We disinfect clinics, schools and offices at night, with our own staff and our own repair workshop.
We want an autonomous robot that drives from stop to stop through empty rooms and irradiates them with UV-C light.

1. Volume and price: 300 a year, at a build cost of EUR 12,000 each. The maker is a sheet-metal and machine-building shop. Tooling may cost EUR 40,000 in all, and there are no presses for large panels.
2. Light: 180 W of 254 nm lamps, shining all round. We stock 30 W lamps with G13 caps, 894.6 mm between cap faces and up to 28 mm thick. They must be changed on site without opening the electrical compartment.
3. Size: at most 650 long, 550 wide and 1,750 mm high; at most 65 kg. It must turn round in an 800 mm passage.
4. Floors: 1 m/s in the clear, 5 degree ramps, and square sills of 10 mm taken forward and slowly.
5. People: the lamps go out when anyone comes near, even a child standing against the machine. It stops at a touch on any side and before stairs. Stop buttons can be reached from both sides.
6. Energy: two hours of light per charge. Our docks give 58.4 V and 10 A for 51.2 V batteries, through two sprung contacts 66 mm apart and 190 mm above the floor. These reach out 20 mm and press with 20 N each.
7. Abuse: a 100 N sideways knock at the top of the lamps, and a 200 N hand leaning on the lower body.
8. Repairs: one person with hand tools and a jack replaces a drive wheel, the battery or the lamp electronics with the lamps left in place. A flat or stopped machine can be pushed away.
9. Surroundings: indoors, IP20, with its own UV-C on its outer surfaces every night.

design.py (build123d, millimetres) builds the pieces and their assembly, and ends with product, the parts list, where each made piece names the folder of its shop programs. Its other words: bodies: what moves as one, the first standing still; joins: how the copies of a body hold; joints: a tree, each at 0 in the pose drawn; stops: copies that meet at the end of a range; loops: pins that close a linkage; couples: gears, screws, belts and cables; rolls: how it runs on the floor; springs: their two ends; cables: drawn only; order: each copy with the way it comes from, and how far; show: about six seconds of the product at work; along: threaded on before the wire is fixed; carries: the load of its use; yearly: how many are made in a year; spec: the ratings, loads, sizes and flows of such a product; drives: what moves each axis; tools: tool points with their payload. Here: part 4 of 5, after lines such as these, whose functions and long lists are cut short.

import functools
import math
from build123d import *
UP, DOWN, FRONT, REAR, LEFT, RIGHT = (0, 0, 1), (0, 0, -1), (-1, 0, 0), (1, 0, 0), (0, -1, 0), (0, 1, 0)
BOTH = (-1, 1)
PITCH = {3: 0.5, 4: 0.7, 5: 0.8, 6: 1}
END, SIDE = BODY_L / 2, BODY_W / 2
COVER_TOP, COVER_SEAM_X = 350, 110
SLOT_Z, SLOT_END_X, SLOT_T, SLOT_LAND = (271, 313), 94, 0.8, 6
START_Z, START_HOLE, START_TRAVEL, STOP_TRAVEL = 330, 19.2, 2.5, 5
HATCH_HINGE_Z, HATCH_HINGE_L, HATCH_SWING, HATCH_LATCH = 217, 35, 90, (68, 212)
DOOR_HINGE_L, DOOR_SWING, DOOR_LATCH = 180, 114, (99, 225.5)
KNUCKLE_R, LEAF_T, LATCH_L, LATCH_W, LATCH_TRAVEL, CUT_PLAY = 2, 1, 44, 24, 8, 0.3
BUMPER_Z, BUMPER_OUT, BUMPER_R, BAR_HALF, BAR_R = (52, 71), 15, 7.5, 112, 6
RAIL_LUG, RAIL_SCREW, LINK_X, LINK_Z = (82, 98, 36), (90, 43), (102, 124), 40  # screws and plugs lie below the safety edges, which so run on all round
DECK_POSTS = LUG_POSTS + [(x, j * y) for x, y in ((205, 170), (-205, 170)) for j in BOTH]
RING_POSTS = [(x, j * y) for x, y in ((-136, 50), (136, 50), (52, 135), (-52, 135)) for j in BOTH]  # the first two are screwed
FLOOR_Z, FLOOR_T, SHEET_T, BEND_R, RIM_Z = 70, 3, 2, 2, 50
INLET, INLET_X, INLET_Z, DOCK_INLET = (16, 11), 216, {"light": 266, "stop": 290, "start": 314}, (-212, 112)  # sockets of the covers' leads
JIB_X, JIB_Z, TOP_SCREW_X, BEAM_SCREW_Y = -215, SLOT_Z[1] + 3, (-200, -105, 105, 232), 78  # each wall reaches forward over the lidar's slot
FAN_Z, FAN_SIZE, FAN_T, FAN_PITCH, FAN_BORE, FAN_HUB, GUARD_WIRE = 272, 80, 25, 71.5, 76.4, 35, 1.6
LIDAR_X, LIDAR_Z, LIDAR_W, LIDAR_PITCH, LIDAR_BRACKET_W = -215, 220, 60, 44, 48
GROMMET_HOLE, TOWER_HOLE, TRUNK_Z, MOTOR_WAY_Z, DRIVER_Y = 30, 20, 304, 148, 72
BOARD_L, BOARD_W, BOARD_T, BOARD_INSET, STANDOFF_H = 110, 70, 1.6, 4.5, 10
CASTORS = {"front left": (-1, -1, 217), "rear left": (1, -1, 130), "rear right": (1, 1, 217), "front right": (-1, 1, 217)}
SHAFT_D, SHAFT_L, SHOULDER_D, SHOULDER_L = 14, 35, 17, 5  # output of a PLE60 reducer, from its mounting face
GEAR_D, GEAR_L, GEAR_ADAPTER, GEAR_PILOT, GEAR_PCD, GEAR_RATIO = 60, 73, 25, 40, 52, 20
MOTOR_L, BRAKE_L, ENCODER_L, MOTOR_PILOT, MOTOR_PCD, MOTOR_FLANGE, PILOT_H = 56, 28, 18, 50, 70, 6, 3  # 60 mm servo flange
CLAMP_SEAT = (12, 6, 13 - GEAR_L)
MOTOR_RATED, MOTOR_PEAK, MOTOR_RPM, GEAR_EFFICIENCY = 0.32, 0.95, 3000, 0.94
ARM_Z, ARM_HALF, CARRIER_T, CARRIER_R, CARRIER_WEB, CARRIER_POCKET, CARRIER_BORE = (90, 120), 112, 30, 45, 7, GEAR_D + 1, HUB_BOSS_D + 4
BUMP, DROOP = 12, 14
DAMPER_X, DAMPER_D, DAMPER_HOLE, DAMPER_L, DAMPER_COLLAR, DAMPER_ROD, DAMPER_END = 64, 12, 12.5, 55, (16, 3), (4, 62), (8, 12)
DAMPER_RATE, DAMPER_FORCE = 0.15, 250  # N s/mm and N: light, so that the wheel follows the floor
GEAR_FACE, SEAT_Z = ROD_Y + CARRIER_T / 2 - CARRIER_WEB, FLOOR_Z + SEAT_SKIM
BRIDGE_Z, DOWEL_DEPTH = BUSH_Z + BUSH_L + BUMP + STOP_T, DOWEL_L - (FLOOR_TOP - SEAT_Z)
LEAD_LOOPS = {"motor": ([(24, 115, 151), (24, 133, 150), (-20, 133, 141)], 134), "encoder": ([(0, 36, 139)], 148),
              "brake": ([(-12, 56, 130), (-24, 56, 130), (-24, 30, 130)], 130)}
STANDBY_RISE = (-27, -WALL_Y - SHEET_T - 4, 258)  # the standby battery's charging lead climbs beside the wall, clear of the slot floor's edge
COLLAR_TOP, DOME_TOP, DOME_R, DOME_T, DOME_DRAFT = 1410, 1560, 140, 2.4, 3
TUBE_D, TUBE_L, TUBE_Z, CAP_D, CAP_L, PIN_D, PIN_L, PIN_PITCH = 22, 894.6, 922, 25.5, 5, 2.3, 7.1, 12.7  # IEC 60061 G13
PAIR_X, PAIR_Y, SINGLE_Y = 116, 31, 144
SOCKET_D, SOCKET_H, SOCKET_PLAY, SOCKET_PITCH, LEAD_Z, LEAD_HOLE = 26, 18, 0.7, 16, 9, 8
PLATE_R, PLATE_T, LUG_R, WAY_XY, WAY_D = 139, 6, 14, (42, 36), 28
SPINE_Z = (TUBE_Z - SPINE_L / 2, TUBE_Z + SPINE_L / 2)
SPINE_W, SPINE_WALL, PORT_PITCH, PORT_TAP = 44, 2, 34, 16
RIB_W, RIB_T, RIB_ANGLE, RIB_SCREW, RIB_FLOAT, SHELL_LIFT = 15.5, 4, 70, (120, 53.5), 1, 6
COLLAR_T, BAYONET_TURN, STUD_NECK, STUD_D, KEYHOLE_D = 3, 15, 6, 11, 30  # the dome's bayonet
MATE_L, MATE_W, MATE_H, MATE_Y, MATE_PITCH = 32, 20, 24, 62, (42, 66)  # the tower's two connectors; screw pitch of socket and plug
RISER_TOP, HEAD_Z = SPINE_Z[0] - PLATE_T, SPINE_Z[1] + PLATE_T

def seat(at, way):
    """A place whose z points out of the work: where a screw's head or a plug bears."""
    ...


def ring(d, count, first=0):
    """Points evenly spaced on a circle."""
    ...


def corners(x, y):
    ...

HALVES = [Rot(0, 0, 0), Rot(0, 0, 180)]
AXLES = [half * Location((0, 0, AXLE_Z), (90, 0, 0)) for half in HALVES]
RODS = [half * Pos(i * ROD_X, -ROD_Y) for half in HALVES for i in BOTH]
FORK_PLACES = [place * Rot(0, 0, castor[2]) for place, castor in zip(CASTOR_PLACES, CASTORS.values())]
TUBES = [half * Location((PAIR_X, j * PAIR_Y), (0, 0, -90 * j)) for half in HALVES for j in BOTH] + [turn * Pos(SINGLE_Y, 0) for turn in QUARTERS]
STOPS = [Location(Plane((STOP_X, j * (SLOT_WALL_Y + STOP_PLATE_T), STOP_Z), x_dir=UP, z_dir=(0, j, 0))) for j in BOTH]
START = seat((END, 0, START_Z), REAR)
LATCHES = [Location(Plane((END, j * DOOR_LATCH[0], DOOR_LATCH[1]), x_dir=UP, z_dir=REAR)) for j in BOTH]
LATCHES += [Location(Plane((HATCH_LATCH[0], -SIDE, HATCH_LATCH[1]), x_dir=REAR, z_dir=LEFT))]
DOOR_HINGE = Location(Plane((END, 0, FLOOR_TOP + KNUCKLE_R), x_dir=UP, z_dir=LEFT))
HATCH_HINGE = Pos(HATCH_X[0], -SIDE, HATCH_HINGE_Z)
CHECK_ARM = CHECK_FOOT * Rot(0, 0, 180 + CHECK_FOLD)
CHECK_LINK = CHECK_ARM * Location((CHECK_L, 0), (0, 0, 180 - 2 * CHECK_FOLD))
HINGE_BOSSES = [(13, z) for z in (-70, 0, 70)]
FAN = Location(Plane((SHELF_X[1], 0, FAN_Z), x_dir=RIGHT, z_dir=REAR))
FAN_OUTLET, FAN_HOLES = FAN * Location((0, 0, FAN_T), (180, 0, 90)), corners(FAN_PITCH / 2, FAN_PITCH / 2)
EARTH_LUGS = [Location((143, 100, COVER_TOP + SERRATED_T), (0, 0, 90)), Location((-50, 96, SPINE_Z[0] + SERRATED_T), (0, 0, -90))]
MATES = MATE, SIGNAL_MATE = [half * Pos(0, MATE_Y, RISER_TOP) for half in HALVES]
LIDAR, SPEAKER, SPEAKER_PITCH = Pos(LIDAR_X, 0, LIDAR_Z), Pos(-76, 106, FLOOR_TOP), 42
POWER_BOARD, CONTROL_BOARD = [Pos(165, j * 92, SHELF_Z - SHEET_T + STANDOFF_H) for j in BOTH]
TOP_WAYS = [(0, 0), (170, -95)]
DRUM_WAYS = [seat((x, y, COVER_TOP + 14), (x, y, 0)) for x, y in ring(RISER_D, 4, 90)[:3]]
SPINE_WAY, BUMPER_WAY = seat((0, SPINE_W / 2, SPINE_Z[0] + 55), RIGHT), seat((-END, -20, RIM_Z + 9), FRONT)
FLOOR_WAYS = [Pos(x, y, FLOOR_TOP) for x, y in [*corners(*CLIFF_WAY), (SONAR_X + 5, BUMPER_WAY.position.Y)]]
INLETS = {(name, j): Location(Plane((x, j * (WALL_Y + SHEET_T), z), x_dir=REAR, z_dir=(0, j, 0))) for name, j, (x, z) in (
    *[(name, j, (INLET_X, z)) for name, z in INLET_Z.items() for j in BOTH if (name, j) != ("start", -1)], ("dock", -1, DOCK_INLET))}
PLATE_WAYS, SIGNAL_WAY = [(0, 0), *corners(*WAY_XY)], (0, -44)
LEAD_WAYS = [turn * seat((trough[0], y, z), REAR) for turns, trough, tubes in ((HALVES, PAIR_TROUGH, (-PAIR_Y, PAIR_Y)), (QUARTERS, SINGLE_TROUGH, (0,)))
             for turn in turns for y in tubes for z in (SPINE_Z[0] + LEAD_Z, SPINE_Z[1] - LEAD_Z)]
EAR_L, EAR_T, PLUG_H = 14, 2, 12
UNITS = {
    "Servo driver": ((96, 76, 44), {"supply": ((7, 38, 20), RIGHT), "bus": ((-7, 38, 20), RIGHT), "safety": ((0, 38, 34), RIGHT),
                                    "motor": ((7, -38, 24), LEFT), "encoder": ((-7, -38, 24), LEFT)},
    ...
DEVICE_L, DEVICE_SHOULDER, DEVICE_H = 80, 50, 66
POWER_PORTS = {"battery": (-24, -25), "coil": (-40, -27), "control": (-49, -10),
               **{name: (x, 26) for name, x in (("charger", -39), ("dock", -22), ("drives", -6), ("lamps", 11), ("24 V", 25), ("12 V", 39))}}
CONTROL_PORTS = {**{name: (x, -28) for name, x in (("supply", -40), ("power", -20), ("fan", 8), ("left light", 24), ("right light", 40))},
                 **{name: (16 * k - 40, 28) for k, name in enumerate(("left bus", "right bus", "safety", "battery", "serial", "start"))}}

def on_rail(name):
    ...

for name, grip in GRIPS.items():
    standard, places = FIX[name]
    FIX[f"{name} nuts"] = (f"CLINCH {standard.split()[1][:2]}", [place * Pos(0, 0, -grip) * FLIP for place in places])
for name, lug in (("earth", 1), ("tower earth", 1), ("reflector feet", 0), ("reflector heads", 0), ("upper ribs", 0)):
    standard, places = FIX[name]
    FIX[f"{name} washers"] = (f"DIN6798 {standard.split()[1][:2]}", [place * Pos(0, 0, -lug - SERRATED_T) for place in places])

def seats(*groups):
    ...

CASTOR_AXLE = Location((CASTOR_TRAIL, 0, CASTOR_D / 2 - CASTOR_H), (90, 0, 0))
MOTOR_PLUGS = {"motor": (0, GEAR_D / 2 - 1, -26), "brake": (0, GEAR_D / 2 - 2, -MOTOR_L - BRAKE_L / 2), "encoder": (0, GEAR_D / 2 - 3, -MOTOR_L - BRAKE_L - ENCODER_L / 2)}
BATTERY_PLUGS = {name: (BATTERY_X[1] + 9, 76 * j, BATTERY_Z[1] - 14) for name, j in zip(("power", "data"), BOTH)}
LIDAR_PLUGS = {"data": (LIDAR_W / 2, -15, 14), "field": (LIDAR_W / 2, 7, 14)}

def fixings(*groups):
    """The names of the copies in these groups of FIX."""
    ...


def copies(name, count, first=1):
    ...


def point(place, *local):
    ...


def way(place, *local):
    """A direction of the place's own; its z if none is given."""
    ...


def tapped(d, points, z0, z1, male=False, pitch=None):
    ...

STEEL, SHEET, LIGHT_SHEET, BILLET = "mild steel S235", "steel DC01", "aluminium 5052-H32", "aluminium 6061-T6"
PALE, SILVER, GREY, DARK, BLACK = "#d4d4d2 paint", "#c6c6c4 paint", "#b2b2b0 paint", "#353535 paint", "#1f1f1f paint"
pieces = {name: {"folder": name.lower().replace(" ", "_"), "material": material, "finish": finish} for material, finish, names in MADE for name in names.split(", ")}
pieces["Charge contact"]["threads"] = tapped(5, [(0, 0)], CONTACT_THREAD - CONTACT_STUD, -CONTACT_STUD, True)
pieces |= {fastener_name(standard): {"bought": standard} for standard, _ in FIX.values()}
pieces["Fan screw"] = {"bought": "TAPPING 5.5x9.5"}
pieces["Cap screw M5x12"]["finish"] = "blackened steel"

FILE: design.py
# Units as sold, and their parts: material, finish, grams
BOUGHT = {
    "swivel castor, top plate 50 x 50, wheel 50 x 20 polyurethane, 70 high, 45 kg": {
        "Castor plate": ("zinc steel", "zinc steel", 55), "Castor fork": ("steel", "blackened steel", 70), "Castor wheel": ("PA6", "black plastic", 44)},
    "planetary reducer PLE60, 20:1, 30 N m, 500 N radial, greased for life": {
        "Reducer housing": ("steel", "aluminium", 620), "Reducer output": ("steel", "steel", 300), "Reducer sun": ("steel", "steel", 80)},
    "brushless servo motor 60 mm, 48 V 100 W, 3000 rpm, IP65, with 24 V brake and 2500 line encoder": {
        "Motor stator": ("aluminium", BLACK, 520), "Motor rotor": ("steel", "steel", 230), "Motor brake": ("steel", BLACK, 300), "Motor encoder": ("PA6", "black plastic", 50)},
    "serrated lock washer DIN6798 A 4.3": {"Serrated washer M4": ("spring steel", "zinc steel", 0.1)},
    "serrated lock washer DIN6798 A 5.3": {"Serrated washer M5": ("spring steel", "zinc steel", 0.2)},
    "linear ball bush 12 x 21 x 57, long, 657 N": {"Ball bush": ("bearing steel", "ground steel", 80)},
    f"hydraulic damper M12 x 1 with nut, 30 stroke, {DAMPER_RATE} N s/mm both ways, {DAMPER_FORCE} N at most": {
        "Damper body": ("steel", "blackened steel", 34), "Damper rod": ("steel", "ground steel", 9), "Damper nut": ("steel", "blackened steel", 4)},
    "button screw with collar ISO7380-2 M5 x 8": {"Flange screw M5x8": ("steel", "blackened steel", 2.6)},
    "parallel key DIN6885 A 5 x 5 x 25, steel C45": {"Key": ("steel C45", "bright steel", 5)},
    "UV-C germicidal lamp tube 30 W, 254 nm, G13, 894.6 mm": {"UV lamp": ("glass", "#00f5ff plastic", 120)},
    "G13 twist lamp socket, ceramic, 2 A 500 V, with spring clips": {"Lamp socket": ("ceramic", "grey plastic", 20)},
    "LED strip 24 V 2 W, three colours, in silicone, self-adhesive, left lead": {"Left light": ("silicone", "#4aa0ff plastic", 6)},
    "LED strip 24 V 2 W, three colours, in silicone, self-adhesive, right lead": {"Right light": ("silicone", "#4aa0ff plastic", 6)},
    "safety edge 18 x 15, EPDM, self-adhesive, 730 long, with plug leads": {"Bumper": ("rubber EPDM", "#2c2c2c rubber", 130)},
    "safety edge 23 x 13, EPDM, self-adhesive, 223.5 long, with plug leads": {"Side bumper": ("rubber EPDM", "#383838 rubber", 60)},
    "plain steel hinge 35 long, 4 mm knuckle, undrilled": {"Hatch hinge base": (SHEET, "grey paint", 5), "Hatch hinge leaf": (SHEET, "grey paint", 5)},
    "folding check stay 2 x 143 with elbow stop and weld-on brackets": {
        "Check foot": (SHEET, "grey paint", 9), "Check arm": (SHEET, "grey paint", 19), "Check link": (SHEET, "grey paint", 17), "Check head": (SHEET, "grey paint", 7)},

    "steel friction hinge 180 long, 0.6 N m, 4 mm knuckle, with three M4 nuts": {"Door hinge base": (SHEET, DARK, 48), "Door hinge leaf": (SHEET, DARK, 26)},
    "snap-in flush slide latch 44 x 24, spring-loaded, black": {"Door latch body": ("PA6", "#3a3a3a plastic", 6), "Door latch slider": ("PA6", "#3a3a3a plastic", 6)},
    "snap-in flush slide latch 44 x 24, spring-loaded, grey": {"Hatch latch body": ("PA6", "#c4c4c8 plastic", 6), "Hatch latch slider": ("PA6", "#c4c4c8 plastic", 6)},
    "blank backing plate 39 x 39 x 1 for a 22 mm button": {"Stop plate": ("ABS", "black plastic", 1)},
    "emergency stop button 22 mm, 30 mm head, twist release, 2 NC": {
        "Stop button body": ("PA6", "black plastic", 14), "Stop button head": ("PA6", "#d9601f plastic", 9),
        "Stop button nut": ("PA6", "grey plastic", 4), "Stop button contacts": ("PA6", "grey plastic", 28)},
    "panel push button 19 mm, momentary, flush, 2 NO, 5 A, with potted four-core lead": {
        "Start button body": ("stainless steel 304", "blackened steel", 22), "Start button": ("stainless steel 304", "blackened steel", 4),
        "Start button nut": ("brass", "nickel", 4)},
    "insulated ring terminal M5, 4 mm2": {"Ring terminal": ("copper", "tin", 2)},
    "rubber grommet for a 30 mm hole, 30 x 24, 2 mm panel": {"Grommet": ("rubber", "black rubber", 4)},
    "silicone grommet for a 20 mm hole, 20 x 15, narrow flange, 2 mm panel": {"Tower grommet": ("silicone", "black rubber", 2)},
    "silicone grommet for a 28 mm hole, 28 x 24, 6 mm panel": {"Plate grommet": ("silicone", "black rubber", 2)},
    "silicone grommet for an 8 mm hole, 8 x 4, 2 mm panel": {"Rim grommet": ("silicone", "black rubber", 0.2)},
    "silicone grommet for an 8 mm hole, 8 x 4, 3 mm panel": {"Floor grommet": ("silicone", "black rubber", 0.2)},
    "silicone grommet for an 8 mm hole, 8 x 4, 1 mm panel": {"Hood grommet": ("silicone", "black rubber", 0.2)},
    "split rubber grommet for a 30 mm hole, for two cables, 2 mm panel": {"Motor grommet": ("rubber", "black rubber", 5)},
    "coded snap-in panel connector, 4-pole 5 A, socket and latching plug": {"Lead socket": ("PA6", "white plastic", 3), "Lead plug": ("PA6", "white plastic", 3)},
    "coded snap-in panel connector, 2-pole 23 A, socket and latching plug": {"Dock socket": ("PA6", "black plastic", 4), "Dock plug": ("PA6", "black plastic", 4)},
    "intake filter 170 x 52, with grille and washable G3 mat": {"Filter frame": ("ABS", "black plastic", 24), "Filter mat": ("foam", "black rubber", 4)},
    "foam sealing strip 10 x 5, self-adhesive, 440 long": {"Housing seal": ("foam", "black rubber", 2)},
    "closed-cell silicone foam tape 10 x 3, self-adhesive, 1112 long": {"Deck seal": ("foam", "grey rubber", 8)},
    "EPDM edge trim for 2 mm sheet, 383 long": {"Long edge trim": ("rubber EPDM", "black rubber", 5)},
    "EPDM edge trim for 2 mm sheet, 243 long": {"Short edge trim": ("rubber EPDM", "black rubber", 3)},
    "docking socket, 24 contacts 1000 V 3 A, leading earth; its insert floats 1 mm in its frame": {"Tower socket": ("PA6", "black plastic", 22)},
    "docking plug, 24 contacts 1000 V 3 A, leading earth": {"Tower plug": ("PA6", "black plastic", 30)},
    "docking socket, 6 contacts 50 V 3 A and USB; its insert floats 1 mm in its frame": {"Signal socket": ("PA6", "grey plastic", 18)},
    "docking plug, 6 contacts 50 V 3 A and USB": {"Signal plug": ("PA6", "grey plastic", 24)},
    "silicone grommet for an 8 mm hole, 8 x 5, 0.8 mm panel": {"Lead grommet": ("silicone", "black rubber", 0.2)},
    "LiFePO4 battery pack 51.2 V 15 Ah in a steel case, with protection board (BMS), charge gauge on CAN, thermistor and fuse": {"Battery": ("steel", "#24466e paint", 7500)},
    "NiMH standby battery 24 V 0.6 Ah, with trickle charger and fuse": {"Standby battery": ("ABS", "black plastic", 270)},
    "safety lidar 270 degrees, 30 m, switched fields, 24 V 4 W": {"Lidar": ("PC", "black plastic", 250)},
    "24 GHz radar presence sensor, 120 degrees, 10 m, 24 V 1 W, two contacts that open for a person or a fault": {"Person sensor": ("ABS", "black plastic", 40)},
    "24 GHz radar presence sensor, low case, 120 degrees, 10 m, 24 V 1 W, two contacts that open for a person or a fault": {"Low person sensor": ("ABS", "black plastic", 35)},
    "ultrasonic safety sensor, 70 degrees, 2 m, 24 V 1 W, two contacts that open for an echo or a fault": {"Sonar": ("PBT-GF30", "black plastic", 45)},
    "infrared cliff sensor, 20 to 200 mm, 24 V 0.5 W, two contacts that open without a floor or at a fault": {"Cliff sensor": ("ABS", "black plastic", 15)},
    "stereo depth camera 87 x 58 degrees, 0.3 to 3 m, USB, 5 V 2 W": {"Depth camera": ("aluminium", "black plastic", 75)},
    "loudspeaker 52 mm square, 8 ohm, 5 W": {"Loudspeaker": ("zinc steel", "zinc steel", 105)},
    "axial fan 80 x 80 x 25, 24 V, 64 m3/h": {"Fan frame": ("PBT-GF30", "black plastic", 44), "Fan rotor": ("PBT-GF30", "dark grey plastic", 30)},
    "wire finger guard 80 mm, chrome plated": {"Finger guard": ("steel", "chrome", 18)},
    "foam gasket for an 80 mm fan, 2 thick, self-adhesive": {"Fan gasket": ("foam", "black rubber", 0.5)},
    "servo driver 48 V, 5 A, 15 A peak, CAN, 24 V logic supply, safe torque off, safe speed output, braking resistor": {"Servo driver": ("aluminium", BLACK, 340)},
    "fanless industrial computer 12 V 25 W": {"Computer": ("aluminium", "grey paint", 1200)},
    "DC-DC converter 48 V to 24 V 5 A": {"Converter 24 V": ("aluminium", "aluminium", 280)},
    "DC-DC converter 48 V to 12 V 5 A": {"Converter 12 V": ("aluminium", "aluminium", 250)},
    "gyroscope module, USB, 5 V 0.5 W": {"Gyroscope": ("aluminium", "#b03020 paint", 50)},
    "isolated sine inverter 48 V to 220 V, rated 300 VA, with enable input and earth-fault cut-out": {"Inverter": ("aluminium", "#2a5aa0 paint", 650)},
    "electronic ballast 220 V for two G13 tubes": {"Ballast": ("zinc steel", "white paint", 170)},
    "wireless client 802.11, USB, 5 V 2 W": {"Radio": ("ABS", "black plastic", 70)},
    "top-hat rail EN 60715, 35 x 7.5 x 180": {"Mounting rail": ("zinc steel", "zinc steel", 64)},
    "end stop 6 mm, rail clip": {"End stop": ("PA6", "grey plastic", 5)},
    "DC contactor 2-pole 25 A, 24 V coil, mirror contact, leading contacts with 4.7 ohm precharge resistors, rail clip": {"Contactor": ("PA6", "light grey plastic", 190)},
    "DC contactor 4-pole 10 A, 48 V coil of wide range, 70 to 125% continuously, rail clip": {"Main contactor": ("PA6", "light grey plastic", 200)},
    "configurable safety relay 24 V, 20 inputs, 8.2 kohm edge input, 8 safe outputs 2 A with delays, CAN, rail clip": {"Safety relay": ("PA6", "yellow plastic", 260)},
    "changeover switch 2-pole 24 V 6 A, rail clip": {"Brake switch": ("PA6", "light grey plastic", 65)},
    "DC circuit breaker and main switch, 2-pole 25 A, rail clip": {"Main breaker": ("PA6", "light grey plastic", 210)},
    "charging socket 3-pole 16 A, rail clip": {"Charge socket": ("PA6", "light grey plastic", 60)},
    "service socket module: Ethernet and two DC outlets, rail clip": {"Service port": ("PA6", "light grey plastic", 50)},
}
pieces |= {name: {"bought": unit, "material": material, "finish": finish, "grams": grams} for unit, parts in BOUGHT.items() for name, (material, finish, grams) in parts.items()}
for name in ("Grommet", "Tower grommet", "Plate grommet", "Rim grommet", "Floor grommet", "Hood grommet", "Motor grommet", "Lead grommet", "Long edge trim", "Short edge trim"):
    pieces[name]["flexible"] = True
for name, threads in {
    "Reducer housing": tapped(5, ring(GEAR_PCD, 4), 0, -11) + tapped(4, ring(MOTOR_PCD, 4, 45), -GEAR_L, 13 - GEAR_L),
    "Reducer sun": [{"male": False, "d": 4, "pitch": PITCH[4], "from": [CLAMP_SEAT[0], -0.75, CLAMP_SEAT[2]], "to": [CLAMP_SEAT[0], -13, CLAMP_SEAT[2]]}],
    "Reducer output": tapped(5, [(0, 0)], SHAFT_L, SHAFT_L - 11),
    "Damper body": tapped(DAMPER_D, [(0, 0)], -1, -DAMPER_L, True, 1),
    "Damper nut": tapped(DAMPER_D, [(0, 0)], 0, -4, False, 1),
    "Damper rod": tapped(4, [(0, 0)], 0, 2 - DAMPER_END[1]),
    "Flange screw M5x8": tapped(5, [(0, 0)], 0, -8, True),
    "Lamp socket": tapped(3, ring(SOCKET_PITCH, 2, 90), 0, 8),
    "Lidar": tapped(3, ring(LIDAR_PITCH, 2, 90), 0, 6),
    "Door hinge base": [{"male": False, "d": 4, "pitch": PITCH[4], "from": [-KNUCKLE_R, y, z], "to": [KNUCKLE_R, y, z]} for y, z in HINGE_BOSSES],
    "Stop button body": tapped(22, [(0, 0)], -13, -0.5, True, 1.5),
    "Stop button nut": tapped(22, [(0, 0)], -8, -2, False, 1.5),
    "Start button body": tapped(19, [(0, 0)], 0, -16, True, 1),
    "Start button nut": tapped(19, [(0, 0)], -2, -5, False, 1),
}.items():
    pieces[name]["threads"] = threads


def put(names, side=None, travel=40):
    names = [names] if isinstance(names, str) else names
    return {"put": names, "from": list(side), "travel": travel} if side else {"put": names}


def group(name, *steps):
    return {"group": name, "steps": list(steps)}


def fasten(*groups, travel=32, singly=False):
    """A step for each way that the groups' fasteners come from, or one for each fastener."""
    steps = {}
    for name in groups:
        for copy, place in zip(fixings(name), seats(name)):
            steps.setdefault((tuple(way(place)), singly and copy), []).append(copy)
    return [put(names, side, travel) for (side, _), names in steps.items()]


def joined(how, host, *others):
    return [[other, host, how] for other in others]


def joint(name, kind, on, place, axis=UP, **more):
    return {"name": name, "type": kind, "on": on, "moves": name, "at": point(place), "axis": way(place, *axis), **more}


WALLS, FLOORS, RIMS = ["Left wall-1", "Right wall-1"], ["Front floor-1", "Rear floor-1"], copies("Frame rim", 2)
# The sheets that each group's clinch nuts are pressed into, in the order of its seats
NUT_HOSTS = {
    "top plate": [wall for wall in WALLS for _ in TOP_SCREW_X] + 2 * ["Cross beam-1"], "battery": WALLS, "rear skirts": WALLS,
    "service rail": WALLS[:1], "standby battery": WALLS[:1], "drivers": ["Bulkhead-1"], "hood head": ["Bulkhead-1"], "bumper": 2 * RIMS,
    "castors": [FLOORS[i > 0] for i, _, _ in CASTORS.values()], "computer": FLOORS[:1], "lidar bracket": ["Lidar bracket-1"], "tower foot": ["Riser flange-1"],
    **dict.fromkeys(("shelf", "shelf units"), ["Shelf-1"]), **dict.fromkeys(("earth", "lamp gear", "camera", "low sensors", "band", "rear cover"), ["Top plate-1"]),
    "laps": copies("Lap plate", 2), "deck lugs": copies("Deck lug", 4), **dict.fromkeys(("front skirt", "front cover"), copies("Cover stay", 2)),
    "front stays": FLOORS[:1], "stays": FLOORS, "housings": FLOORS, "cliff sensors": FLOORS, "sonars": FLOORS[:1], "filter": FLOORS[:1], "hood foot": FLOORS[1:],
}
NUTS = [(nut, hosts[k * len(hosts) // len(seats(name))], place) for name, hosts in NUT_HOSTS.items()
        for k, (nut, place) in enumerate(zip(fixings(f"{name} nuts"), seats(f"{name} nuts")))]
SOCKETS, PLUGS = [dict(zip(INLETS, [*copies(f"Lead {part}", len(INLETS) - 1), f"Dock {part}-1"])) for part in ("socket", "plug")]
SWITCHGEAR = ["Contactor-2", "Main contactor-1", "Contactor-1", "Safety relay-1", *copies("End stop", 2)]
SERVICE_GEAR = ["Main breaker-1", "Charge socket-1", "Brake switch-1", "Service port-1", *copies("End stop", 2, 3)]
joins = [
    # MIG stitch welds of the frame and the riser
    *[[a, b, "weld"] for a in WALLS for b in FLOORS], *[[a, b, "weld"] for a, b in zip(RIMS, FLOORS)],
    *joined("weld", "Bulkhead-1", *WALLS, "Front floor-1"), *joined("weld", "Cross beam-1", *WALLS), *joined("weld", "Riser drum-1", "Top plate-1", "Riser flange-1"),
    *[[bar, other, "weld"] for bar in copies("Tray bar", 2) for other in ("Rear floor-1", "Battery tray-1")],
    *[[gusset, other, "weld"] for gusset in copies("Riser gusset", 4) for other in ("Top plate-1", "Riser drum-1", "Riser flange-1")],
    *joined("weld", "Riser flange-1", *copies("Guide pin", 2)),
    # spot welds
    ["Vent screen-1", "Rear cover-1", "weld"], ["Door hinge leaf-1", "Battery door-1", "weld"], *joined("weld", "Hatch-1", "Hatch hinge leaf-1", "Hatch rib-1", "Check head-1"),
    *joined("weld", "Front cover-1", *copies("Cover clip", 2), *copies("Lap plate", 2), "Hatch hinge base-1", "Check foot-1"),
    *joined("weld", "Front skirt-1", *copies("Cover clip", 2, 3)),
    *joined("weld", "Left skirt-1", "Cover clip-5", "Skirt tie-1"), *joined("weld", "Right skirt-1", "Cover clip-6", "Skirt tie-2"),
    # TIG tacks of the lidar slot, the fan duct and the shell ribs
    *[[a, b, "weld"] for a in ("Slot floor-1", "Slot ceiling-1") for b in ("Band-1", "Slot wall-1")], *joined("weld", "Band lip-1", "Band-1", "Slot floor-1"),
    ["Slot apron-1", "Slot floor-1", "weld"], ["Fan duct-1", "Vent screen-1", "weld"], *[[f"Shell rib-{k + 1}", f"Tower shell-{k // 2 + 1}", "weld"] for k in range(4)],
    # acrylic foam tape, and adhesive on the plastic covers
    *[[f"Surround-{n}", f"Tower shell-{n}", "glue"] for n in (1, 2)], *[[f"Side bumper-{n}", f"Side rail-{n}", "glue"] for n in (1, 2)],
    *[[bumper, rim, "glue"] for bumper, rim in zip(copies("Bumper", 2), RIMS[::-1])], ["Belly plate-1", "Rear floor-1", "glue"],
    *[[f"Housing seal-{n}", f"Wheel housing-{n}", "glue"] for n in (1, 2)],
    *joined("glue", "Deck ring-1", "Deck seal-1", *copies("Deck post", len(RING_POSTS), len(DECK_POSTS) + 1)),
    *[join for hand in ("Left", "Right") for join in joined("glue", f"{hand} light carrier-1", f"{hand} skirt-1", f"{hand} light-1")],
    *joined("glue", "Deck-1", *copies("Deck post", len(DECK_POSTS))), *joined("glue", "Dome-1", "Visor-1", "Collar-1"),
    *joined("glue", "Collar-1", *copies("Dome stud", 4)), ["Fan gasket-1", "Fan duct-1", "glue"],
    # dowels
    *joined("press", "Lower lamp plate-1", *fixings("shell pegs")),
    *[[dowel, foot, "press"] for dowel, foot in zip(fixings("left dowels", "right dowels"), copies("Rod block", 4))],
    # clinch parts
    *[[nut, host, "press"] for nut, host, _ in NUTS], *joined("press", "Shelf-1", *fixings("standoffs")),
    # knurled shanks
    *joined("press", "Contact block-1", *copies("Charge contact", 2)),
    # the knurled inserts are melted in with a hot iron
    *[[insert, post, "press"] for insert, post in zip(fixings("deck inserts", "ring inserts"), copies("Deck post", 4) + copies("Deck post", 2, len(DECK_POSTS) + 1))],
    # clips
    *joined("snap", "Battery door-1", *copies("Door latch body", 2)), ["Hatch latch body-1", "Hatch-1", "snap"],
    *joined("snap", "Mounting rail-1", *SWITCHGEAR), *joined("snap", "Mounting rail-2", *SERVICE_GEAR),
    *joined("snap", "Riser drum-1", *copies("Tower grommet", 3)), ["Tower grommet-4", "Spine-1", "snap"], ["Rim grommet-1", RIMS[0], "snap"],
    *joined("snap", "Upper lamp plate-1", *copies("Plate grommet", 6)),
    *[[f"{size} edge trim-{n}", wall, "snap"] for size in ("Long", "Short") for n, wall in enumerate(WALLS, 1)],
    *joined("snap", "Bulkhead-1", *copies("Grommet", 3), *copies("Motor grommet", 2)), *joined("snap", "Top plate-1", *copies("Grommet", 2, 4)),
    *joined("snap", "Motor hood-1", *copies("Hood grommet", 2)), *[[f"Floor grommet-{n}", FLOORS[place.position.X > 0], "snap"] for n, place in enumerate(FLOOR_WAYS, 1)],
    *[[socket, WALLS[j > 0], "snap"] for (_, j), socket in SOCKETS.items()],
    *[[f"Lead grommet-{k + 1}", f"Pair reflector-{k // 4 + 1}" if k < 8 else f"Single reflector-{k // 2 - 3}", "snap"] for k in range(len(LEAD_WAYS))],
    *[[f"{end} socket cover-{n}", f"Lamp socket-{first + n}", "snap"] for end, first in (("Lower", 4), ("Upper", 10)) for n in (1, 2)],
]
bodies, joints, stops, couples, springs, drives, drive_steps = {"frame": ["Front floor-1"]}, [], [], [], [], [], []

for n, (hand, axle) in enumerate(zip(("left", "right"), AXLES), 1):
    def own(*names):
        return [f"{name}-{n}" for name in names]

    def pair(name, skip=0):
        return copies(name, 2, 2 * n - 1 + skip)

    slide, wheel, rotor = f"{hand} suspension", f"{hand} wheel", f"{hand} rotor"
    out, inward = way(axle), way(axle, *DOWN)
    bodies[slide] = own("Carrier", "Reducer housing", "Motor stator", "Motor brake", "Motor encoder", "Damper body", "Damper nut") + pair("Ball bush")
    bodies[slide] += fixings(f"{hand} motor", f"{hand} reducer")
    bodies[wheel] = own("Hub", "Wheel rim", "Tyre", "Hub washer", "Reducer output", "Key") + fixings(f"{hand} rim", f"{hand} shaft lock", f"{hand} shaft end")
    bodies[rotor] = own("Motor rotor", "Reducer sun") + fixings(f"{hand} clamp")
    # below 0 the wheel drops into a dip of the floor, or hangs while the castors stand on a sill
    joints += [joint(slide, "slide", "frame", RODS[2 * n - 2] * Pos(0, 0, ARM_Z[1]), range=[-DROOP, BUMP]),
               joint(wheel, "hinge", slide, axle * Pos(0, 0, GEAR_FACE)), joint(rotor, "hinge", slide, axle * Pos(0, 0, GEAR_FACE - GEAR_L))]
    stops += [{"joint": slide, "at": end, "between": [pair("Ball bush")[0], pair("Stop washer", skip)[0]]} for end, skip in ((-DROOP, 0), (BUMP, 4))]
    couples += [{"follows": rotor, "drive": wheel, "ratio": GEAR_RATIO, "between": own("Reducer sun", "Reducer output"), "unit": True}]
    springs += [{"copy": spring, "from": ["frame", point(rod, 0, 0, BRIDGE_Z)], "to": [slide, point(rod, 0, 0, ARM_Z[1])]}
                for spring, rod in zip(pair("Suspension spring"), RODS[2 * n - 2:])]
    drives += [{"joint": wheel, "by": own("Motor stator", "Motor rotor"), "rated": round(MOTOR_RATED * GEAR_RATIO * GEAR_EFFICIENCY, 1),
                "peak": round(MOTOR_PEAK * GEAR_RATIO * GEAR_EFFICIENCY, 1), "speed": MOTOR_RPM * 6 / GEAR_RATIO, "brake": True}]
    # the bushes are set in retaining compound
    joins += [*joined("glue", f"Carrier-{n}", *pair("Ball bush")), [*own("Tyre", "Wheel rim"), "overmould"], [*own("Reducer sun", "Motor rotor"), "clamp"],
              *[[stop, rod, "press"] for skip in (0, 4) for stop, rod in zip(pair("Stop washer", skip), pair("Guide rod"))]]
    drive_steps += [
        group(f"{hand} gearmotor", put(own("Reducer housing", "Reducer output", "Reducer sun")),
              put(own("Motor stator", "Motor rotor", "Motor brake", "Motor encoder"), inward), *fasten(f"{hand} motor"), *fasten(f"{hand} clamp", travel=45)),
        # the tyre is injected round the rim in a mould
        group(f"{hand} drive wheel", put(own("Wheel rim")), {"put": own("Tyre"), "in_place": "poured"}, put(own("Hub"), inward), *fasten(f"{hand} rim")),
        group(f"{hand} axle", put(own("Carrier")), put(pair("Ball bush"), UP), put(own("Damper body", "Damper rod"), UP, 70), put(own("Damper nut"), DOWN),
              put(f"@{hand} gearmotor", inward, 90), *fasten(f"{hand} reducer"),
              put(own("Key"), way(axle, *REAR)), put(f"@{hand} drive wheel", out, 50), put(own("Hub washer"), out), *fasten(f"{hand} shaft lock"), *fasten(f"{hand} shaft end")),
        group(f"{hand} drive", put(pair("Rod block")), *fasten(f"{hand} dowels"), put(pair("Guide rod"), UP), *fasten(f"{hand} rod feet"),
              put(pair("Stop washer"), UP, 120), put(f"@{hand} axle", UP, 190),
              put(pair("Suspension spring"), UP, 70), put(pair("Stop washer", 4), UP), put(own("Bridge"), UP), *fasten(f"{hand} bridge", f"{hand} damper")),
        put(f"@{hand} drive", DOWN, 150), *fasten(f"{hand} module"),
    ]

for n, (name, place) in enumerate(zip(CASTORS, FORK_PLACES), 1):
    bodies[f"{name} swivel"], bodies[f"{name} castor"] = [f"Castor fork-{n}"], [f"Castor wheel-{n}"]
    joints += [joint(f"{name} swivel", "hinge", "frame", place * Pos(0, 0, -8)), joint(f"{name} castor", "hinge", f"{name} swivel", place * CASTOR_AXLE)]

bodies["door"] = ["Battery door-1", "Door hinge leaf-1", *copies("Door latch body", 2)]
bodies["hatch"] = ["Hatch-1", "Hatch rib-1", "Hatch hinge leaf-1", "Hatch latch body-1", "Check head-1"]
bodies |= {"check arm": ["Check arm-1"], "check link": ["Check link-1"], "fan": ["Fan rotor-1"]}
# the door's hinge holds it wherever it is left: its weight asks 0.4 N m at most
joints += [joint("door", "hinge", "frame", DOOR_HINGE, DOWN, range=[0, DOOR_SWING], after={"left latch": LATCH_TRAVEL, "right latch": LATCH_TRAVEL},
                 holds_by=["Door latch slider-1", "Rear cover-1"]),
           joint("hatch", "hinge", "frame", HATCH_HINGE, DOWN, range=[0, HATCH_SWING], after={"hatch latch": LATCH_TRAVEL}, holds_by=["Hatch latch slider-1", "Front cover-1"]),
           joint("check arm", "hinge", "frame", CHECK_ARM), joint("check link", "hinge", "check arm", CHECK_LINK), joint("fan", "hinge", "frame", FAN * Pos(0, 0, FAN_T / 2))]
stops += [{"joint": "door", "at": 0, "between": ["Battery door-1", "Vent screen-1"]}, {"joint": "door", "at": DOOR_SWING, "between": ["Battery door-1", "Bumper-1"]},
          {"joint": "hatch", "at": 0, "between": ["Hatch-1", "Lap plate-1"]}, {"joint": "hatch", "at": HATCH_SWING, "between": ["Check link-1", "Check arm-1"]}]
for name, on, moving, fixed, place, axis, travel in (  # each of these units has its own spring
    ("left latch", "door", "Door latch slider-1", "Door latch body-1", LATCHES[0], FRONT, LATCH_TRAVEL),
    ("right latch", "door", "Door latch slider-2", "Door latch body-2", LATCHES[1], FRONT, LATCH_TRAVEL),
    ("hatch latch", "hatch", "Hatch latch slider-1", "Hatch latch body-1", LATCHES[2], FRONT, LATCH_TRAVEL),
    ("left stop button", "frame", "Stop button head-1", "Stop button body-1", STOPS[0], DOWN, STOP_TRAVEL),
    ("right stop button", "frame", "Stop button head-2", "Stop button body-2", STOPS[1], DOWN, STOP_TRAVEL),
    ("start button", "frame", "Start button-1", "Start button body-1", START, DOWN, START_TRAVEL),
):
    bodies[name] = [moving]
    joints.append(joint(name, "slide", on, place, axis, range=[0, travel], holds_by=[moving, fixed]))


def twist_in(n, path):
    return {"put": [f"UV lamp-{n}"], "turn": {"at": point(TUBES[n - 1], 0, 0, TUBE_Z), "axis": list(UP), "angle": 90}, "path": path}


def nutted(hosts, side=None, travel=40):
    """Steps for sheets that come with their clinch nuts in."""
    return [put(f"@{host}", side, travel) for host in hosts]


def from_front(names):
    """In through the open front, and down onto the floor."""
    return {"put": names, "path": [[0, 0, 105], [-250, 0, 0]]}


def plug_in(name):
    return [put(copy, (0, j, 0), 15) for (lead, j), copy in PLUGS.items() if lead == name]


order = [
    *[group(host, put(host), *[put(nut, way(place), 10) for nut, on, place in NUTS if on == host]) for host in dict.fromkeys(host for _, host, _ in NUTS)],
    *nutted(FLOORS[:1]), *nutted(FLOORS[1:], UP), put(copies("Tray bar", 2), UP), put("Battery tray-1", UP),
    group("walls", *nutted(WALLS[:1]), *nutted(["Bulkhead-1", "Cross beam-1"], RIGHT), *nutted(WALLS[1:], RIGHT)), put("@walls", UP),
    *nutted(RIMS[:1], FRONT, 210), *nutted(RIMS[1:], REAR, 210), put(copies("Grommet", 3) + copies("Motor grommet", 2), FRONT, 20), put("Rim grommet-1", FRONT, 20),
    put(copies("Floor grommet", len(FLOOR_WAYS)), DOWN, 20), put("Belly plate-1", DOWN), put(["Filter frame-1", "Filter mat-1"], DOWN), *fasten("filter"),
    put(copies("Cliff sensor", 4), DOWN), *fasten("cliff sensors"), put(copies("Sonar", 2), UP), *fasten("sonars"),
    *[put([f"Castor {part}-{n}" for part in ("plate", "fork", "wheel")], DOWN) for n in range(1, 5)],
    # the screw over each castor's wheel comes in past the side of the fork
    *[{"put": [screw], "path": [[0, 0, -12], way(place, 0, 24, 0) if Vector(x, y).dot(Vector(*way(place, *REAR))) > 14 else [x, y, 0], [0, 0, -40]]}
      for screw, (place, (x, y)) in zip(fixings("castors"), [(place, corner) for place in FORK_PLACES for corner in corners(14, 14)])],
    *drive_steps,
    group("hood", put("Motor hood-1"), put(copies("Hood grommet", 2), UP, 20)), {"put": ["@hood"], "path": [[0, 0, 32], [135, 0, 0], [0, 0, 88], [170, 0, 0]]},
    *fasten("hood foot", "hood head"),
    *[step for n, side in ((1, LEFT), (2, RIGHT)) for step in (
        group(f"housing {n}", put(f"Wheel housing-{n}"), put(f"Housing seal-{n}", side)), put(f"@housing {n}", UP, 130),
        put([f"Long edge trim-{n}", f"Short edge trim-{n}"], side, 20))],
    *fasten("housings"), *[put(socket, (0, j, 0), 20) for (_, j), socket in SOCKETS.items()],
    put(copies("Cover stay", 2, 3) + copies("Skirt bracket", 2), UP), *fasten("stays"),
    from_front(["Loudspeaker-1"]), from_front(fixings("speaker")), put(copies("Servo driver", 2), FRONT, 240), *fasten("drivers"), put("Computer-1", UP, 280), *fasten("computer"),
    group("electronics shelf", put("@Shelf-1"), put(fixings("standoffs"), DOWN), put(["Fan frame-1", "Fan rotor-1"], REAR), put("Finger guard-1", FRONT), put(copies("Fan screw", 4), FRONT),
          put(["Converter 24 V-1", "Converter 12 V-1", "Gyroscope-1", "Mounting rail-1"], UP), *fasten("shelf units"),
          put(["Power board-1", "Control board-1"], UP), *fasten("boards")),
    put("@electronics shelf", REAR, 320), *fasten("shelf"),
    *[{"put": [name], "path": [[0, 0, 15], [x, 0, 0], [0, 0, 150]]} for name, x in zip(SWITCHGEAR, (30, -10))], put(SWITCHGEAR[2:], UP, 150),
    put("Mounting rail-2", LEFT, 100), *fasten("service rail"), put(SERVICE_GEAR, LEFT, 100), put("Standby battery-1", LEFT, 100), *fasten("standby battery"),
    put("Battery-1", REAR, 240), *fasten("battery"),
    group("flange", put("@Riser flange-1"), put(copies("Guide pin", 2), UP)),
    group("top", put("@Top plate-1"), put("Riser drum-1", UP), put(copies("Riser gusset", 4), UP, 110), put("@flange", UP), put(copies("Grommet", 2, 4), UP, 20),
          *[put(f"Tower grommet-{n}", way(place), 20) for n, place in enumerate(DRUM_WAYS, 1)], put(["Tower socket-1", "Signal socket-1"], UP), *fasten("tower socket"),
          *fasten("earth washers"), put("Ring terminal-3", UP), *fasten("earth"), put(["Inverter-1", *copies("Ballast", 3)], UP, 110), *fasten("lamp gear"),
          put("Depth camera-1", DOWN), *fasten("camera")),
    put("@top", UP), *fasten("top plate"), put(copies("Low person sensor", 4), UP, 110), *fasten("low sensors"),
    group("deck ring", put("Deck ring-1"), put(copies("Deck post", len(RING_POSTS), len(DECK_POSTS) + 1), DOWN, 70), *fasten("ring inserts"), put("Deck seal-1", UP)),
    put("@deck ring", UP, 120), *fasten("deck ring"),
    group("lidar slot", put("Slot floor-1"), put("Slot wall-1", UP), put("Slot ceiling-1", UP), put("Slot apron-1", DOWN), put("Band-1", FRONT, 430), put("Band lip-1", FRONT, 260),
          *[put(f"Stop plate-{n}", way(place), 60) for n, place in enumerate(STOPS, 1)],
          *[step for n, place in enumerate(STOPS, 1) for step in (put([f"Stop button body-{n}", f"Stop button head-{n}"], way(place), 60),
                                                                  put(f"Stop button nut-{n}", way(place, *DOWN)), put(f"Stop button contacts-{n}", way(place, *DOWN)))]),
    put("@lidar slot", FRONT, 430), *fasten("band"), *plug_in("stop"),  # each cover is wired on the bench, and plugged in through an open corner
    group("lidar", put("@Lidar bracket-1"), put("Lidar-1", UP), *fasten("lidar")), {"put": ["@lidar"], "path": [[0, 0, -65], [-130, 0, 0]]}, *fasten("lidar bracket"),
    *nutted(copies("Cover stay", 2), FRONT), from_front(fixings("front stays")),
    group("front cover", put("Front cover-1"), put(copies("Cover clip", 2), DOWN), *nutted(copies("Lap plate", 2), REAR), put("Hatch-1", LEFT), put("Hatch rib-1", RIGHT),
          put(["Hatch hinge base-1", "Hatch hinge leaf-1"], RIGHT), put([f"Check {part}-1" for part in ("foot", "arm", "link", "head")], RIGHT),
          put(["Hatch latch body-1", "Hatch latch slider-1"], RIGHT), put("Contact block-1", FRONT), put("Contact backing-1", REAR),
          put(copies("Charge contact", 2), FRONT), *fasten("contacts"), put(copies("Ring terminal", 2), REAR), *fasten("contact leads")),
    put("@front cover", FRONT, 410), *fasten("front cover"), *plug_in("dock"),
    group("front skirt", put("Front skirt-1"), put(copies("Cover clip", 2, 3), DOWN)), put("@front skirt", FRONT, 360), *fasten("front skirt"),
    *[step for hand, n, side, inward in (("Left", 1, LEFT, RIGHT), ("Right", 2, RIGHT, LEFT)) for step in (
        group(f"{hand} corner", put(f"{hand} skirt-1"), put([f"Cover clip-{n + 4}", f"Skirt tie-{n}"], DOWN),
              put(f"{hand} light carrier-1", inward, 100), put(f"{hand} light-1", side, 70)),
        put(f"@{hand} corner", REAR, 270))],
    *fasten("rear skirts"), *plug_in("light"),
    group("rear cover", put("Rear cover-1"), put("Vent screen-1", FRONT), put("Fan duct-1", FRONT), put("Battery door-1", REAR), put(["Door hinge base-1", "Door hinge leaf-1"], DOWN),
          *[put([f"Door latch body-{n}", f"Door latch slider-{n}"], FRONT) for n in (1, 2)],
          put(["Start button body-1", "Start button-1"], REAR, 50), put("Start button nut-1", FRONT, 50), put("Fan gasket-1", FRONT)),
    # its lead is plugged in while it stands off; in service the door is opened and stays on the frame
    *plug_in("start"), put("@rear cover", REAR, 180), *fasten("rear cover", "laps", "door hinge"),
    put("Side rail-1", LEFT), put("Side rail-2", RIGHT),
    *fasten("bumper"),
    put("Side bumper-1", LEFT), put("Side bumper-2", RIGHT), put("Bumper-1", REAR, 180), put("Bumper-2", FRONT, 180),
    group("tower", put("Lower lamp plate-1"), *fasten("shell pegs"), put(["Tower plug-1", "Signal plug-1"], UP),
          *fasten("tower earth washers"), put("Ring terminal-4", UP), *fasten("tower plug", "tower earth"),
          put("Spine-1", UP), *fasten("spine foot"), put("Tower grommet-4", RIGHT, 20), put("Upper lamp plate-1", UP), *fasten("spine head"), put(copies("Plate grommet", 6), UP, 20),
          put("Pair reflector-1", REAR, 90), put("Pair reflector-2", FRONT, 90), put("Single reflector-1", LEFT, 70), put("Single reflector-2", RIGHT, 70),
          *[put(f"Lead grommet-{n}", way(place), 60) for n, place in enumerate(LEAD_WAYS, 1)],
          *fasten("reflector feet washers", "reflector heads washers", "reflector feet", "reflector heads", singly=True),
          *[put(f"Lamp socket-{n}", UP if n <= 6 else DOWN) for n in range(1, 13)], *fasten("lower sockets", "upper sockets"),
          put(["Radio-1", *copies("Person sensor", 4), "Dome catch-1"], UP), *fasten("head units", "dome catch")),
    # the bare tower is bolted down: without its shells an ordinary driver stands between the reflectors, right over each foot screw
    put("@tower", UP, 60), *fasten("tower foot"),
    # in service a paired tube is turned, lifted into the hole above and swung out of its window
    *[twist_in(n, [way(TUBES[n - 1], PAIR_Y, 0, 0), way(HALVES[n > 2], 60, 0, 0)]) for n in range(1, 5)],
    # each shell drops onto two pegs, and is screwed from above
    *[step for n, half in enumerate(HALVES, 1) for step in (
        group(f"shell {n}", put(f"Tower shell-{n}"), put(copies("Shell rib", 2, 2 * n - 1), way(half, *FRONT), 130), put(f"Surround-{n}", way(half, *REAR), 60)),
        {"put": [f"@shell {n}"], "path": [[0, 0, SHELL_LIFT], way(half, 150, 0, 0)]})],
    *fasten("upper ribs washers"), *fasten("upper ribs"),
    group("dome", put("Dome-1"), put("Visor-1", FRONT, 60), put("Collar-1", DOWN), put(copies("Dome stud", 4), DOWN)),
    {"put": ["@dome"], "turn": {"at": [0, 0, HEAD_Z], "axis": list(DOWN), "angle": BAYONET_TURN}, "path": [[0, 0, 120]]}, *fasten("dome lock"),
    *[twist_in(n, [way(TUBES[n - 1], 40, 0, 0)]) for n in (5, 6)],
    *[put([f"Lower socket cover-{n}", f"Upper socket cover-{n}"], side) for n, side in ((1, LEFT), (2, RIGHT))],
    group("deck", put("Deck-1"), put(copies("Deck post", len(DECK_POSTS)), DOWN, 70), *fasten("deck inserts"), *nutted(copies("Deck lug", 4), DOWN), *fasten("deck")),
    put("@deck", UP, DOME_TOP - SLOT_Z[1]), *fasten("deck lugs"),
]


def cable(d, *points, finish="black rubber"):
    """A cable along straight runs, bent at each corner to a little over three diameters."""
    points = [Vector(*p) for p in points]
    runs = [(b - a).normalized() for a, b in zip(points, points[1:])]
    through = [(points[0], runs[0])]
    for corner, before, after in zip(points[1:], runs, runs[1:]):
        reach = 3.5 * d * math.tan(math.radians(before.get_angle(after)) / 2)
        if reach > 0.5:
            through += [(corner - before * reach, before), (corner + after * reach, after)]
    through.append((points[-1], runs[-1]))
    return {"d": d, "finish": finish, "through": [["frame", [round(v, 2) for v in p], [round(v, 4) for v in u]] for p, u in through]}


def arch(a, b, z, *via):
    """Up from a, across at height z, and down to b."""
    return [a, *[(p[0], p[1], z) for p in (a, *via, b)], b]


def port(unit, name, k=0):
    return point(UNITS[unit][2][k] * seat(*UNITS[unit][1][name]), 0, 0, PLUG_H)


def contactor(name, x, side):
    """A terminal on the supply side (-1) or the load side (1); the coil's are the outermost."""
    places = dict(zip(("drives", "lamps", "main"), on_rail("Contactor") + on_rail("Main contactor")))
    return point(places[name], 7 * x, 32 * side, DEVICE_SHOULDER)


def relay(x, y):
    return point(on_rail("Safety relay")[0], 7 * x, y, DEVICE_SHOULDER)


def power(name, x=0):
    return point(POWER_BOARD * Pos(*POWER_PORTS[name]), x, 0, BOARD_T)


def control(name, x=0):
    return point(CONTROL_BOARD * Pos(*CONTROL_PORTS[name]), x, 0, BOARD_T)


def trunk(start, k, x=-88):
    """Up from start, and forward through the bulkhead's middle grommet in lane k."""
    y, z = ring(13, 6)[k]
    return [start, (start[0], start[1], TRUNK_Z + z), (-24, y, TRUNK_Z + z), (x, y, TRUNK_Z + z)]


def computer(name):
    end = port("Computer", name)
    return [(-88, end[1], end[2]), end]


def mate(x, side):
    """Where a lead leaves the hood of the tower's plug."""
    return point(MATE, x, side * MATE_W / 2, PLATE_T + LEAD_Z)

def climb(x, y, top):
    """Out of the top of that hood, into the spine and up it."""
    z = SPINE_WAY.position.Z + y
    return [point(MATE, x, y, MATE_H), (x, MATE_Y + y, z), (x, y, z), (x, y, top)]


def beside_spine(x, top):
    """Out of the top of the signal plug, and up the outside of the spine, apart from the lamp leads."""
    foot, y = RISER_TOP + MATE_H, -SPINE_W / 2 - 3
    return [(x, -MATE_Y, foot), (x, -MATE_Y, foot + 20), (x, y, foot + 100), (x, y, SPINE_Z[1] - 80), (x, SIGNAL_WAY[1], SPINE_Z[1] - 20), (x, SIGNAL_WAY[1], top)]


def down_riser(x):
    """Out of the signal socket, and down through the middle of the top plate."""
    return arch((x, -MATE_Y, RISER_TOP - MATE_H), (x, 0, COVER_TOP), COVER_TOP + 45)


def hanging(lead, k, name):
    """The lead goes on to a plug of the left or right motor, in a loop for the suspension's travel."""
    end = point(AXLES[k] * Pos(0, PLUG_H, GEAR_FACE - GEAR_L), *MOTOR_PLUGS[name])
    points, top = LEAD_LOOPS[name]
    loop = cable(lead["d"], *[(x, BOTH[k] * y, z) for x, y, z in points], (*end[:2], top), end)
    return lead | {"through": lead["through"] + [[("left suspension", "right suspension")[k], spot, heading] for _, spot, heading in loop["through"]]}


def behind(device, x=0):
    """Out of the back of a device on the service rail, and in through the wall's window."""
    place = on_rail(device)[0]
    return [point(place, x, 32, 3), point(place, x, 32, -30)]


def inlet(name, j, out=0):
    """The back of a cover's plug, or so far beyond it."""
    return point(INLETS[name, j], 0, 0, 1.5 + PLUG_H + out)


def outlet(name, j, out=0):
    """The back of its socket, inside the wall, or so far beyond it."""
    return point(INLETS[name, j], 0, 0, -14 - out)


def leaving(unit, name, k, out):
    """Straight out of a unit's plug."""
    return [point(UNITS[unit][2][k] * seat(*UNITS[unit][1][name]), 0, 0, PLUG_H + run) for run in (0, out)]


# Rails. Each cable is drawn as one sheath with all its cores, and without the ties that hold the harness to the frame
#   51.2 V, 25 A: battery > main breaker > power board. Dock contacts and charge socket feed it through an ideal diode each and F5, 15 A.
#   51.2 V, 15 A (F1): drive contactor > two servo drivers, 2.8 A each and 8.4 A for seconds.
#   51.2 V, 7.5 A (F2): lamp contactor > inverter > 220 V, 0.9 A, isolated > three ballasts > tower connector > a twin lead to each lamp socket.
#   Both contactors first charge their load's capacitors through their resistors, with 12 A at most.
#   The inverter's earth core is bonded to the top plate and, through the ballast cables and the connector, to the tower, each by a screw of its own.
#   51.2 V, 0.5 A (F6): main contactor's coil > link cable > start button, or the control board's holding switch > link cable > battery minus.
#   24 V, 5 A (F3 > main contactor > converter): control board, safety relay, lidar, person and cliff sensors, sonars, drivers' logic, brakes, two coils, fan, lights, outlet.
#   24 V, 0.6 A: standby battery, kept full from that rail > brake switch > both brakes.
#   12 V, 5 A (F4 > main contactor > converter): computer and outlet; gyroscope, depth camera and radio take 5 V from the computer's USB.
# Drivers and inputs
#   Each motor: its servo driver, by the orange cable; its encoder: the same driver, by the green one; its brake: safety relay > brake switch, by the blue one.
#   Control board: fan, lights, the start button's first pole, the voltage on dock and charge socket (no driving while the hand charger is in),
#   and by CAN the drivers, the battery's gauge, and requests to the safety relay, which alone feeds the coils of the drive and lamp contactors.
#   Computer: lidar data, depth camera (stair edges, low things, beds and tables ahead), gyroscope, radio, loudspeaker and service port.
# Safety relay
#   Inputs, 20 and the edge input: stop buttons 4, lidar 2, the eight person sensors in series 2, sonars in series 2, cliff sensors in series 2,
#   drivers' safe speed 4, mirror contacts 2, brake switch 1,
#   the start button's second pole 1 (reset), and the loop of safety edges with its 8.2 kohm end resistor.
#   Outputs, 8: safe torque off 2, drive contactor, brakes, lamp contactor, inverter enable, lidar field choice 2. A welded contact bars the next start.
#   Stop button or safety edge: lamps off at once; the drivers ramp down, then torque off, brakes shut and drive contactor open, until reset.
#   Lidar field: the same ramp and torque off; it drives on by itself when the field is clear. The field shrinks with the speed, and is muted at creep.
#   Person sensors, four under the dome for the room and four under the deck for the floor round the base: lamp contactor and inverter off.
#   The lamps burn only while the robot stands, after 30 s without a person.
#   Sonars, 117 above the floor, for what lies under the lidar's plane: an echo within 0.9 m allows only creep, which the drivers' safe speed proves.
#   From the top speed of 1 m/s that takes 0.65 m. So the safety edge is met at creep, and stops the robot within 10 of its 15.
#   Cliff sensors, at the four corners, 31 to 71 outside the castors: no floor within 40 of its level stops the drives as the edge does, in 8 from creep.
#   It goes faster only forward, over floor that the depth camera has seen; it backs, docks and turns near an echo or an edge with its corners at creep.
#   Ramps are 0.5 m/s2, and 1 m/s2 in a stop. Sills are taken forward, at creep.
#   Brake switch, behind the hatch: opens the brakes from the standby battery, so that a stopped or flat robot can be pushed; drives and lamps stay off.
RED, BLUE, WHITE, SIGNAL, SAFETY, EARTH = "red rubber", "blue rubber", "white rubber", "grey rubber", "yellow rubber", "green and yellow rubber"
breaker = [point(on_rail("Main breaker")[0], 9 * i, DEVICE_L / 2, 20) for i in BOTH]
lidar = {name: point(LIDAR * seat(spot, REAR), 0, 0, PLUG_H) for name, spot in LIDAR_PLUGS.items()}
inverter_in, inverter_out, radio = port("Inverter", "in"), port("Inverter", "out"), port("Radio", "data")
speaker, fan_lead, start_lead = point(SPEAKER, 0, 0, 34), point(FAN_OUTLET, 0, -FAN_SIZE / 2, 1), point(START, 0, 0, -37)
battery = {name: point(Pos(*spot), 0, 0, PLUG_H) for name, spot in BATTERY_PLUGS.items()}
camera, sensor, enable = port("Depth camera", "data"), port("Person sensor", "in"), port("Inverter", "enable")
bumper_lead, earth = point(BUMPER_WAY), [[point(lug, 0, y, 2.5) for y in (34, 18)] for lug in EARTH_LUGS]
low_z = port("Low person sensor", "in")[2]
cables = [
    cable(7, *arch(battery["power"], breaker[0], 313, (breaker[0][0], battery["power"][1])), finish=RED),
    cable(4, *arch(battery["data"], control("battery"), 270), finish=SIGNAL),
    cable(7, *arch(breaker[1], power("battery"), 297, (breaker[1][0], -108)), finish=RED),
    cable(6, *arch(power("drives"), contactor("drives", 0, -1), 295), finish=RED),
    cable(5, *arch(power("lamps"), contactor("lamps", 0, -1), 300), finish=RED),
    cable(5, *arch(contactor("lamps", 0, 1), (*TOP_WAYS[1], inverter_in[2]), 316), inverter_in, finish=RED),
    cable(3, *arch(relay(2, -27), (TOP_WAYS[1][0] - 7, TOP_WAYS[1][1], enable[2]), 324), enable, finish=SAFETY),
    cable(3, inverter_out, *arch((96, *inverter_out[1:]), earth[0][0], inverter_out[2])[1:], earth[0][1], finish=EARTH),
    cable(3, mate(-8, 1), (-8, *earth[1][0][1:]), earth[1][1], finish=EARTH),
    *[cable(4, *arch(power(name), contactor("main", i, -1), 287 + 3 * i), finish=RED) for name, i in (("24 V", -1), ("12 V", 1))],
    cable(4, *arch(contactor("main", -1, 1), port("Converter 24 V", "in"), 296), finish=RED),
    cable(4, *arch(contactor("main", 1, 1), port("Converter 12 V", "in"), 296), finish=RED),
    cable(5, *behind("Charge socket"), (*power("charger")[:2], behind("Charge socket")[1][2]), power("charger"), finish=RED),
    cable(4, *arch(port("Converter 24 V", "out"), control("supply"), 287, (50, -20), (50, 56)), finish=BLUE),
    cable(3, *arch(port("Converter 24 V", "out"), relay(2, -36), 306), finish=BLUE),
    *[cable(3, behind("Service port", x)[0], *arch(behind("Service port", x)[1], port(unit, "out"), 283), finish=BLUE)
      for unit, x in (("Converter 24 V", 5), ("Converter 12 V", -5))],
    cable(4, *trunk(port("Converter 12 V", "out"), 0), *computer("supply"), finish=BLUE),
    cable(4, *trunk(control("serial"), 1), *computer("serial"), finish=SIGNAL),
    cable(4, *beside_spine(4, radio[2] + 20), (*radio[:2], radio[2] + 20), radio, finish=SIGNAL),
    cable(4, *down_riser(-4)[:-1], *trunk(down_riser(-4)[-1], 2)[1:], *computer("radio"), finish=SIGNAL),
    cable(4, *beside_spine(-4, sensor[2] + 18), (*sensor[:2], sensor[2] + 18), sensor, finish=SAFETY),
    *[cable(4, *arch(port("Person sensor", "out", k), port("Person sensor", "in", k + 1), sensor[2] + 18), finish=SAFETY) for k in range(3)],
    cable(4, *down_riser(4)[:-1], *arch(down_riser(4)[-1], relay(0, 27), 319)[1:], finish=SAFETY),
    cable(4, *arch(relay(1, -27), (TOP_WAYS[1][0] + 3, TOP_WAYS[1][1] - 7, low_z), 330), (TOP_WAYS[1][0] + 3, -130, low_z), *leaving("Low person sensor", "in", 0, 22)[::-1], finish=SAFETY),
    *[cable(4, *leaving("Low person sensor", "out", k, 16), *[(x, y, low_z + 5) for x, y in via], *leaving("Low person sensor", "in", k + 1, 16)[::-1], finish=SAFETY)
      for k, via in enumerate(([(190, -160), (-70, -160), (-125, -135)], [(-200, -120), (-190, 90)], [(-190, 148), (-120, 160), (70, 160), (125, 135)]))],
    cable(4, camera, (computer("camera")[0][0], *camera[1:]), *computer("camera"), finish=SIGNAL),
    *[cable(3, *run, *arch(rise, point(on_rail(device)[0], 0, DEVICE_L / 2, 8), z), finish=BLUE)
      for (*run, rise), device, z in (([*leaving("Standby battery", "in", 0, 10), STANDBY_RISE], "Service port", 288), (leaving("Standby battery", "out", 0, 43), "Brake switch", 283))],
    cable(4, behind("Brake switch", 5)[0], *arch(behind("Brake switch", 5)[1], relay(0, -36), 289), finish=SAFETY),
    cable(4, behind("Service port")[0], *trunk(behind("Service port")[1], 3), *computer("service"), finish=SIGNAL),
    cable(4, *trunk(port("Gyroscope", "data"), 4), *computer("gyro"), finish=SIGNAL),
    cable(4, *trunk(relay(-1, -27), 5, -110), (-110, *lidar["field"][1:]), lidar["field"], finish=SIGNAL),
    cable(4, lidar["data"], (-150, *lidar["data"][1:]), (*computer("lidar")[0][:2], lidar["data"][2]), *computer("lidar"), finish=SIGNAL),
    cable(3, *arch(speaker, computer("audio")[0], 130), computer("audio")[1]),
    cable(3, bumper_lead, *arch((FLOOR_WAYS[-1].position.X, *bumper_lead[1:]), (-97, -40, TRUNK_Z - 7), 136)[:-1],
          *arch((-97, -40), relay(0, -27), TRUNK_Z - 7, (-60, -DRIVER_Y), (0, -DRIVER_Y))[1:]),
    *[cable(2.5, (i * LINK_X[0], y, RIM_Z), (i * LINK_X[0], y, LINK_Z), (i * LINK_X[1], y, LINK_Z), (i * LINK_X[1], y, BUMPER_Z[0]))
      for i, y in corners(1, SIDE + 5)],  # the safety edges, plugged together beneath
    cable(4, *arch(relay(-1, 27), contactor("drives", 2, 1), 292), finish=SAFETY),  # coil and mirror contact
    cable(4, *arch(relay(-2, 27), contactor("lamps", -2, 1), 286), finish=SAFETY),
    cable(3, *arch(power("coil"), contactor("main", 2, -1), 280), finish=RED),
    cable(4, *arch(power("control"), control("power"), 301), finish=SIGNAL),  # the link: coil, battery minus, dock and charger voltage
    cable(3, *arch(control("safety"), relay(1, 36), 280), finish=SIGNAL),
    # the covers' leads hang in loops in the corners of the base
    cable(4, start_lead, *arch((222, 0), inlet("start", 1, 50), START_Z, (222, 70), (258, 90), (258, 150), (240, 185))[1:-2],
          *arch((240, 185), inlet("start", 1, 50), 150)[1:], inlet("start", 1), finish=SIGNAL),
    cable(3, outlet("start", 1), *arch(outlet("start", 1, 12), relay(2, 36), INLET_Z["start"])[1:], finish=SIGNAL),
    cable(3, outlet("start", 1), outlet("start", 1, 14), (*outlet("start", 1, 14)[:2], 285), (*control("start")[:2], 245), control("start"), finish=SIGNAL),
    cable(2.5, *arch(control("fan"), fan_lead, fan_lead[2], (195, 54), (fan_lead[0], 54))[:-1]),
]
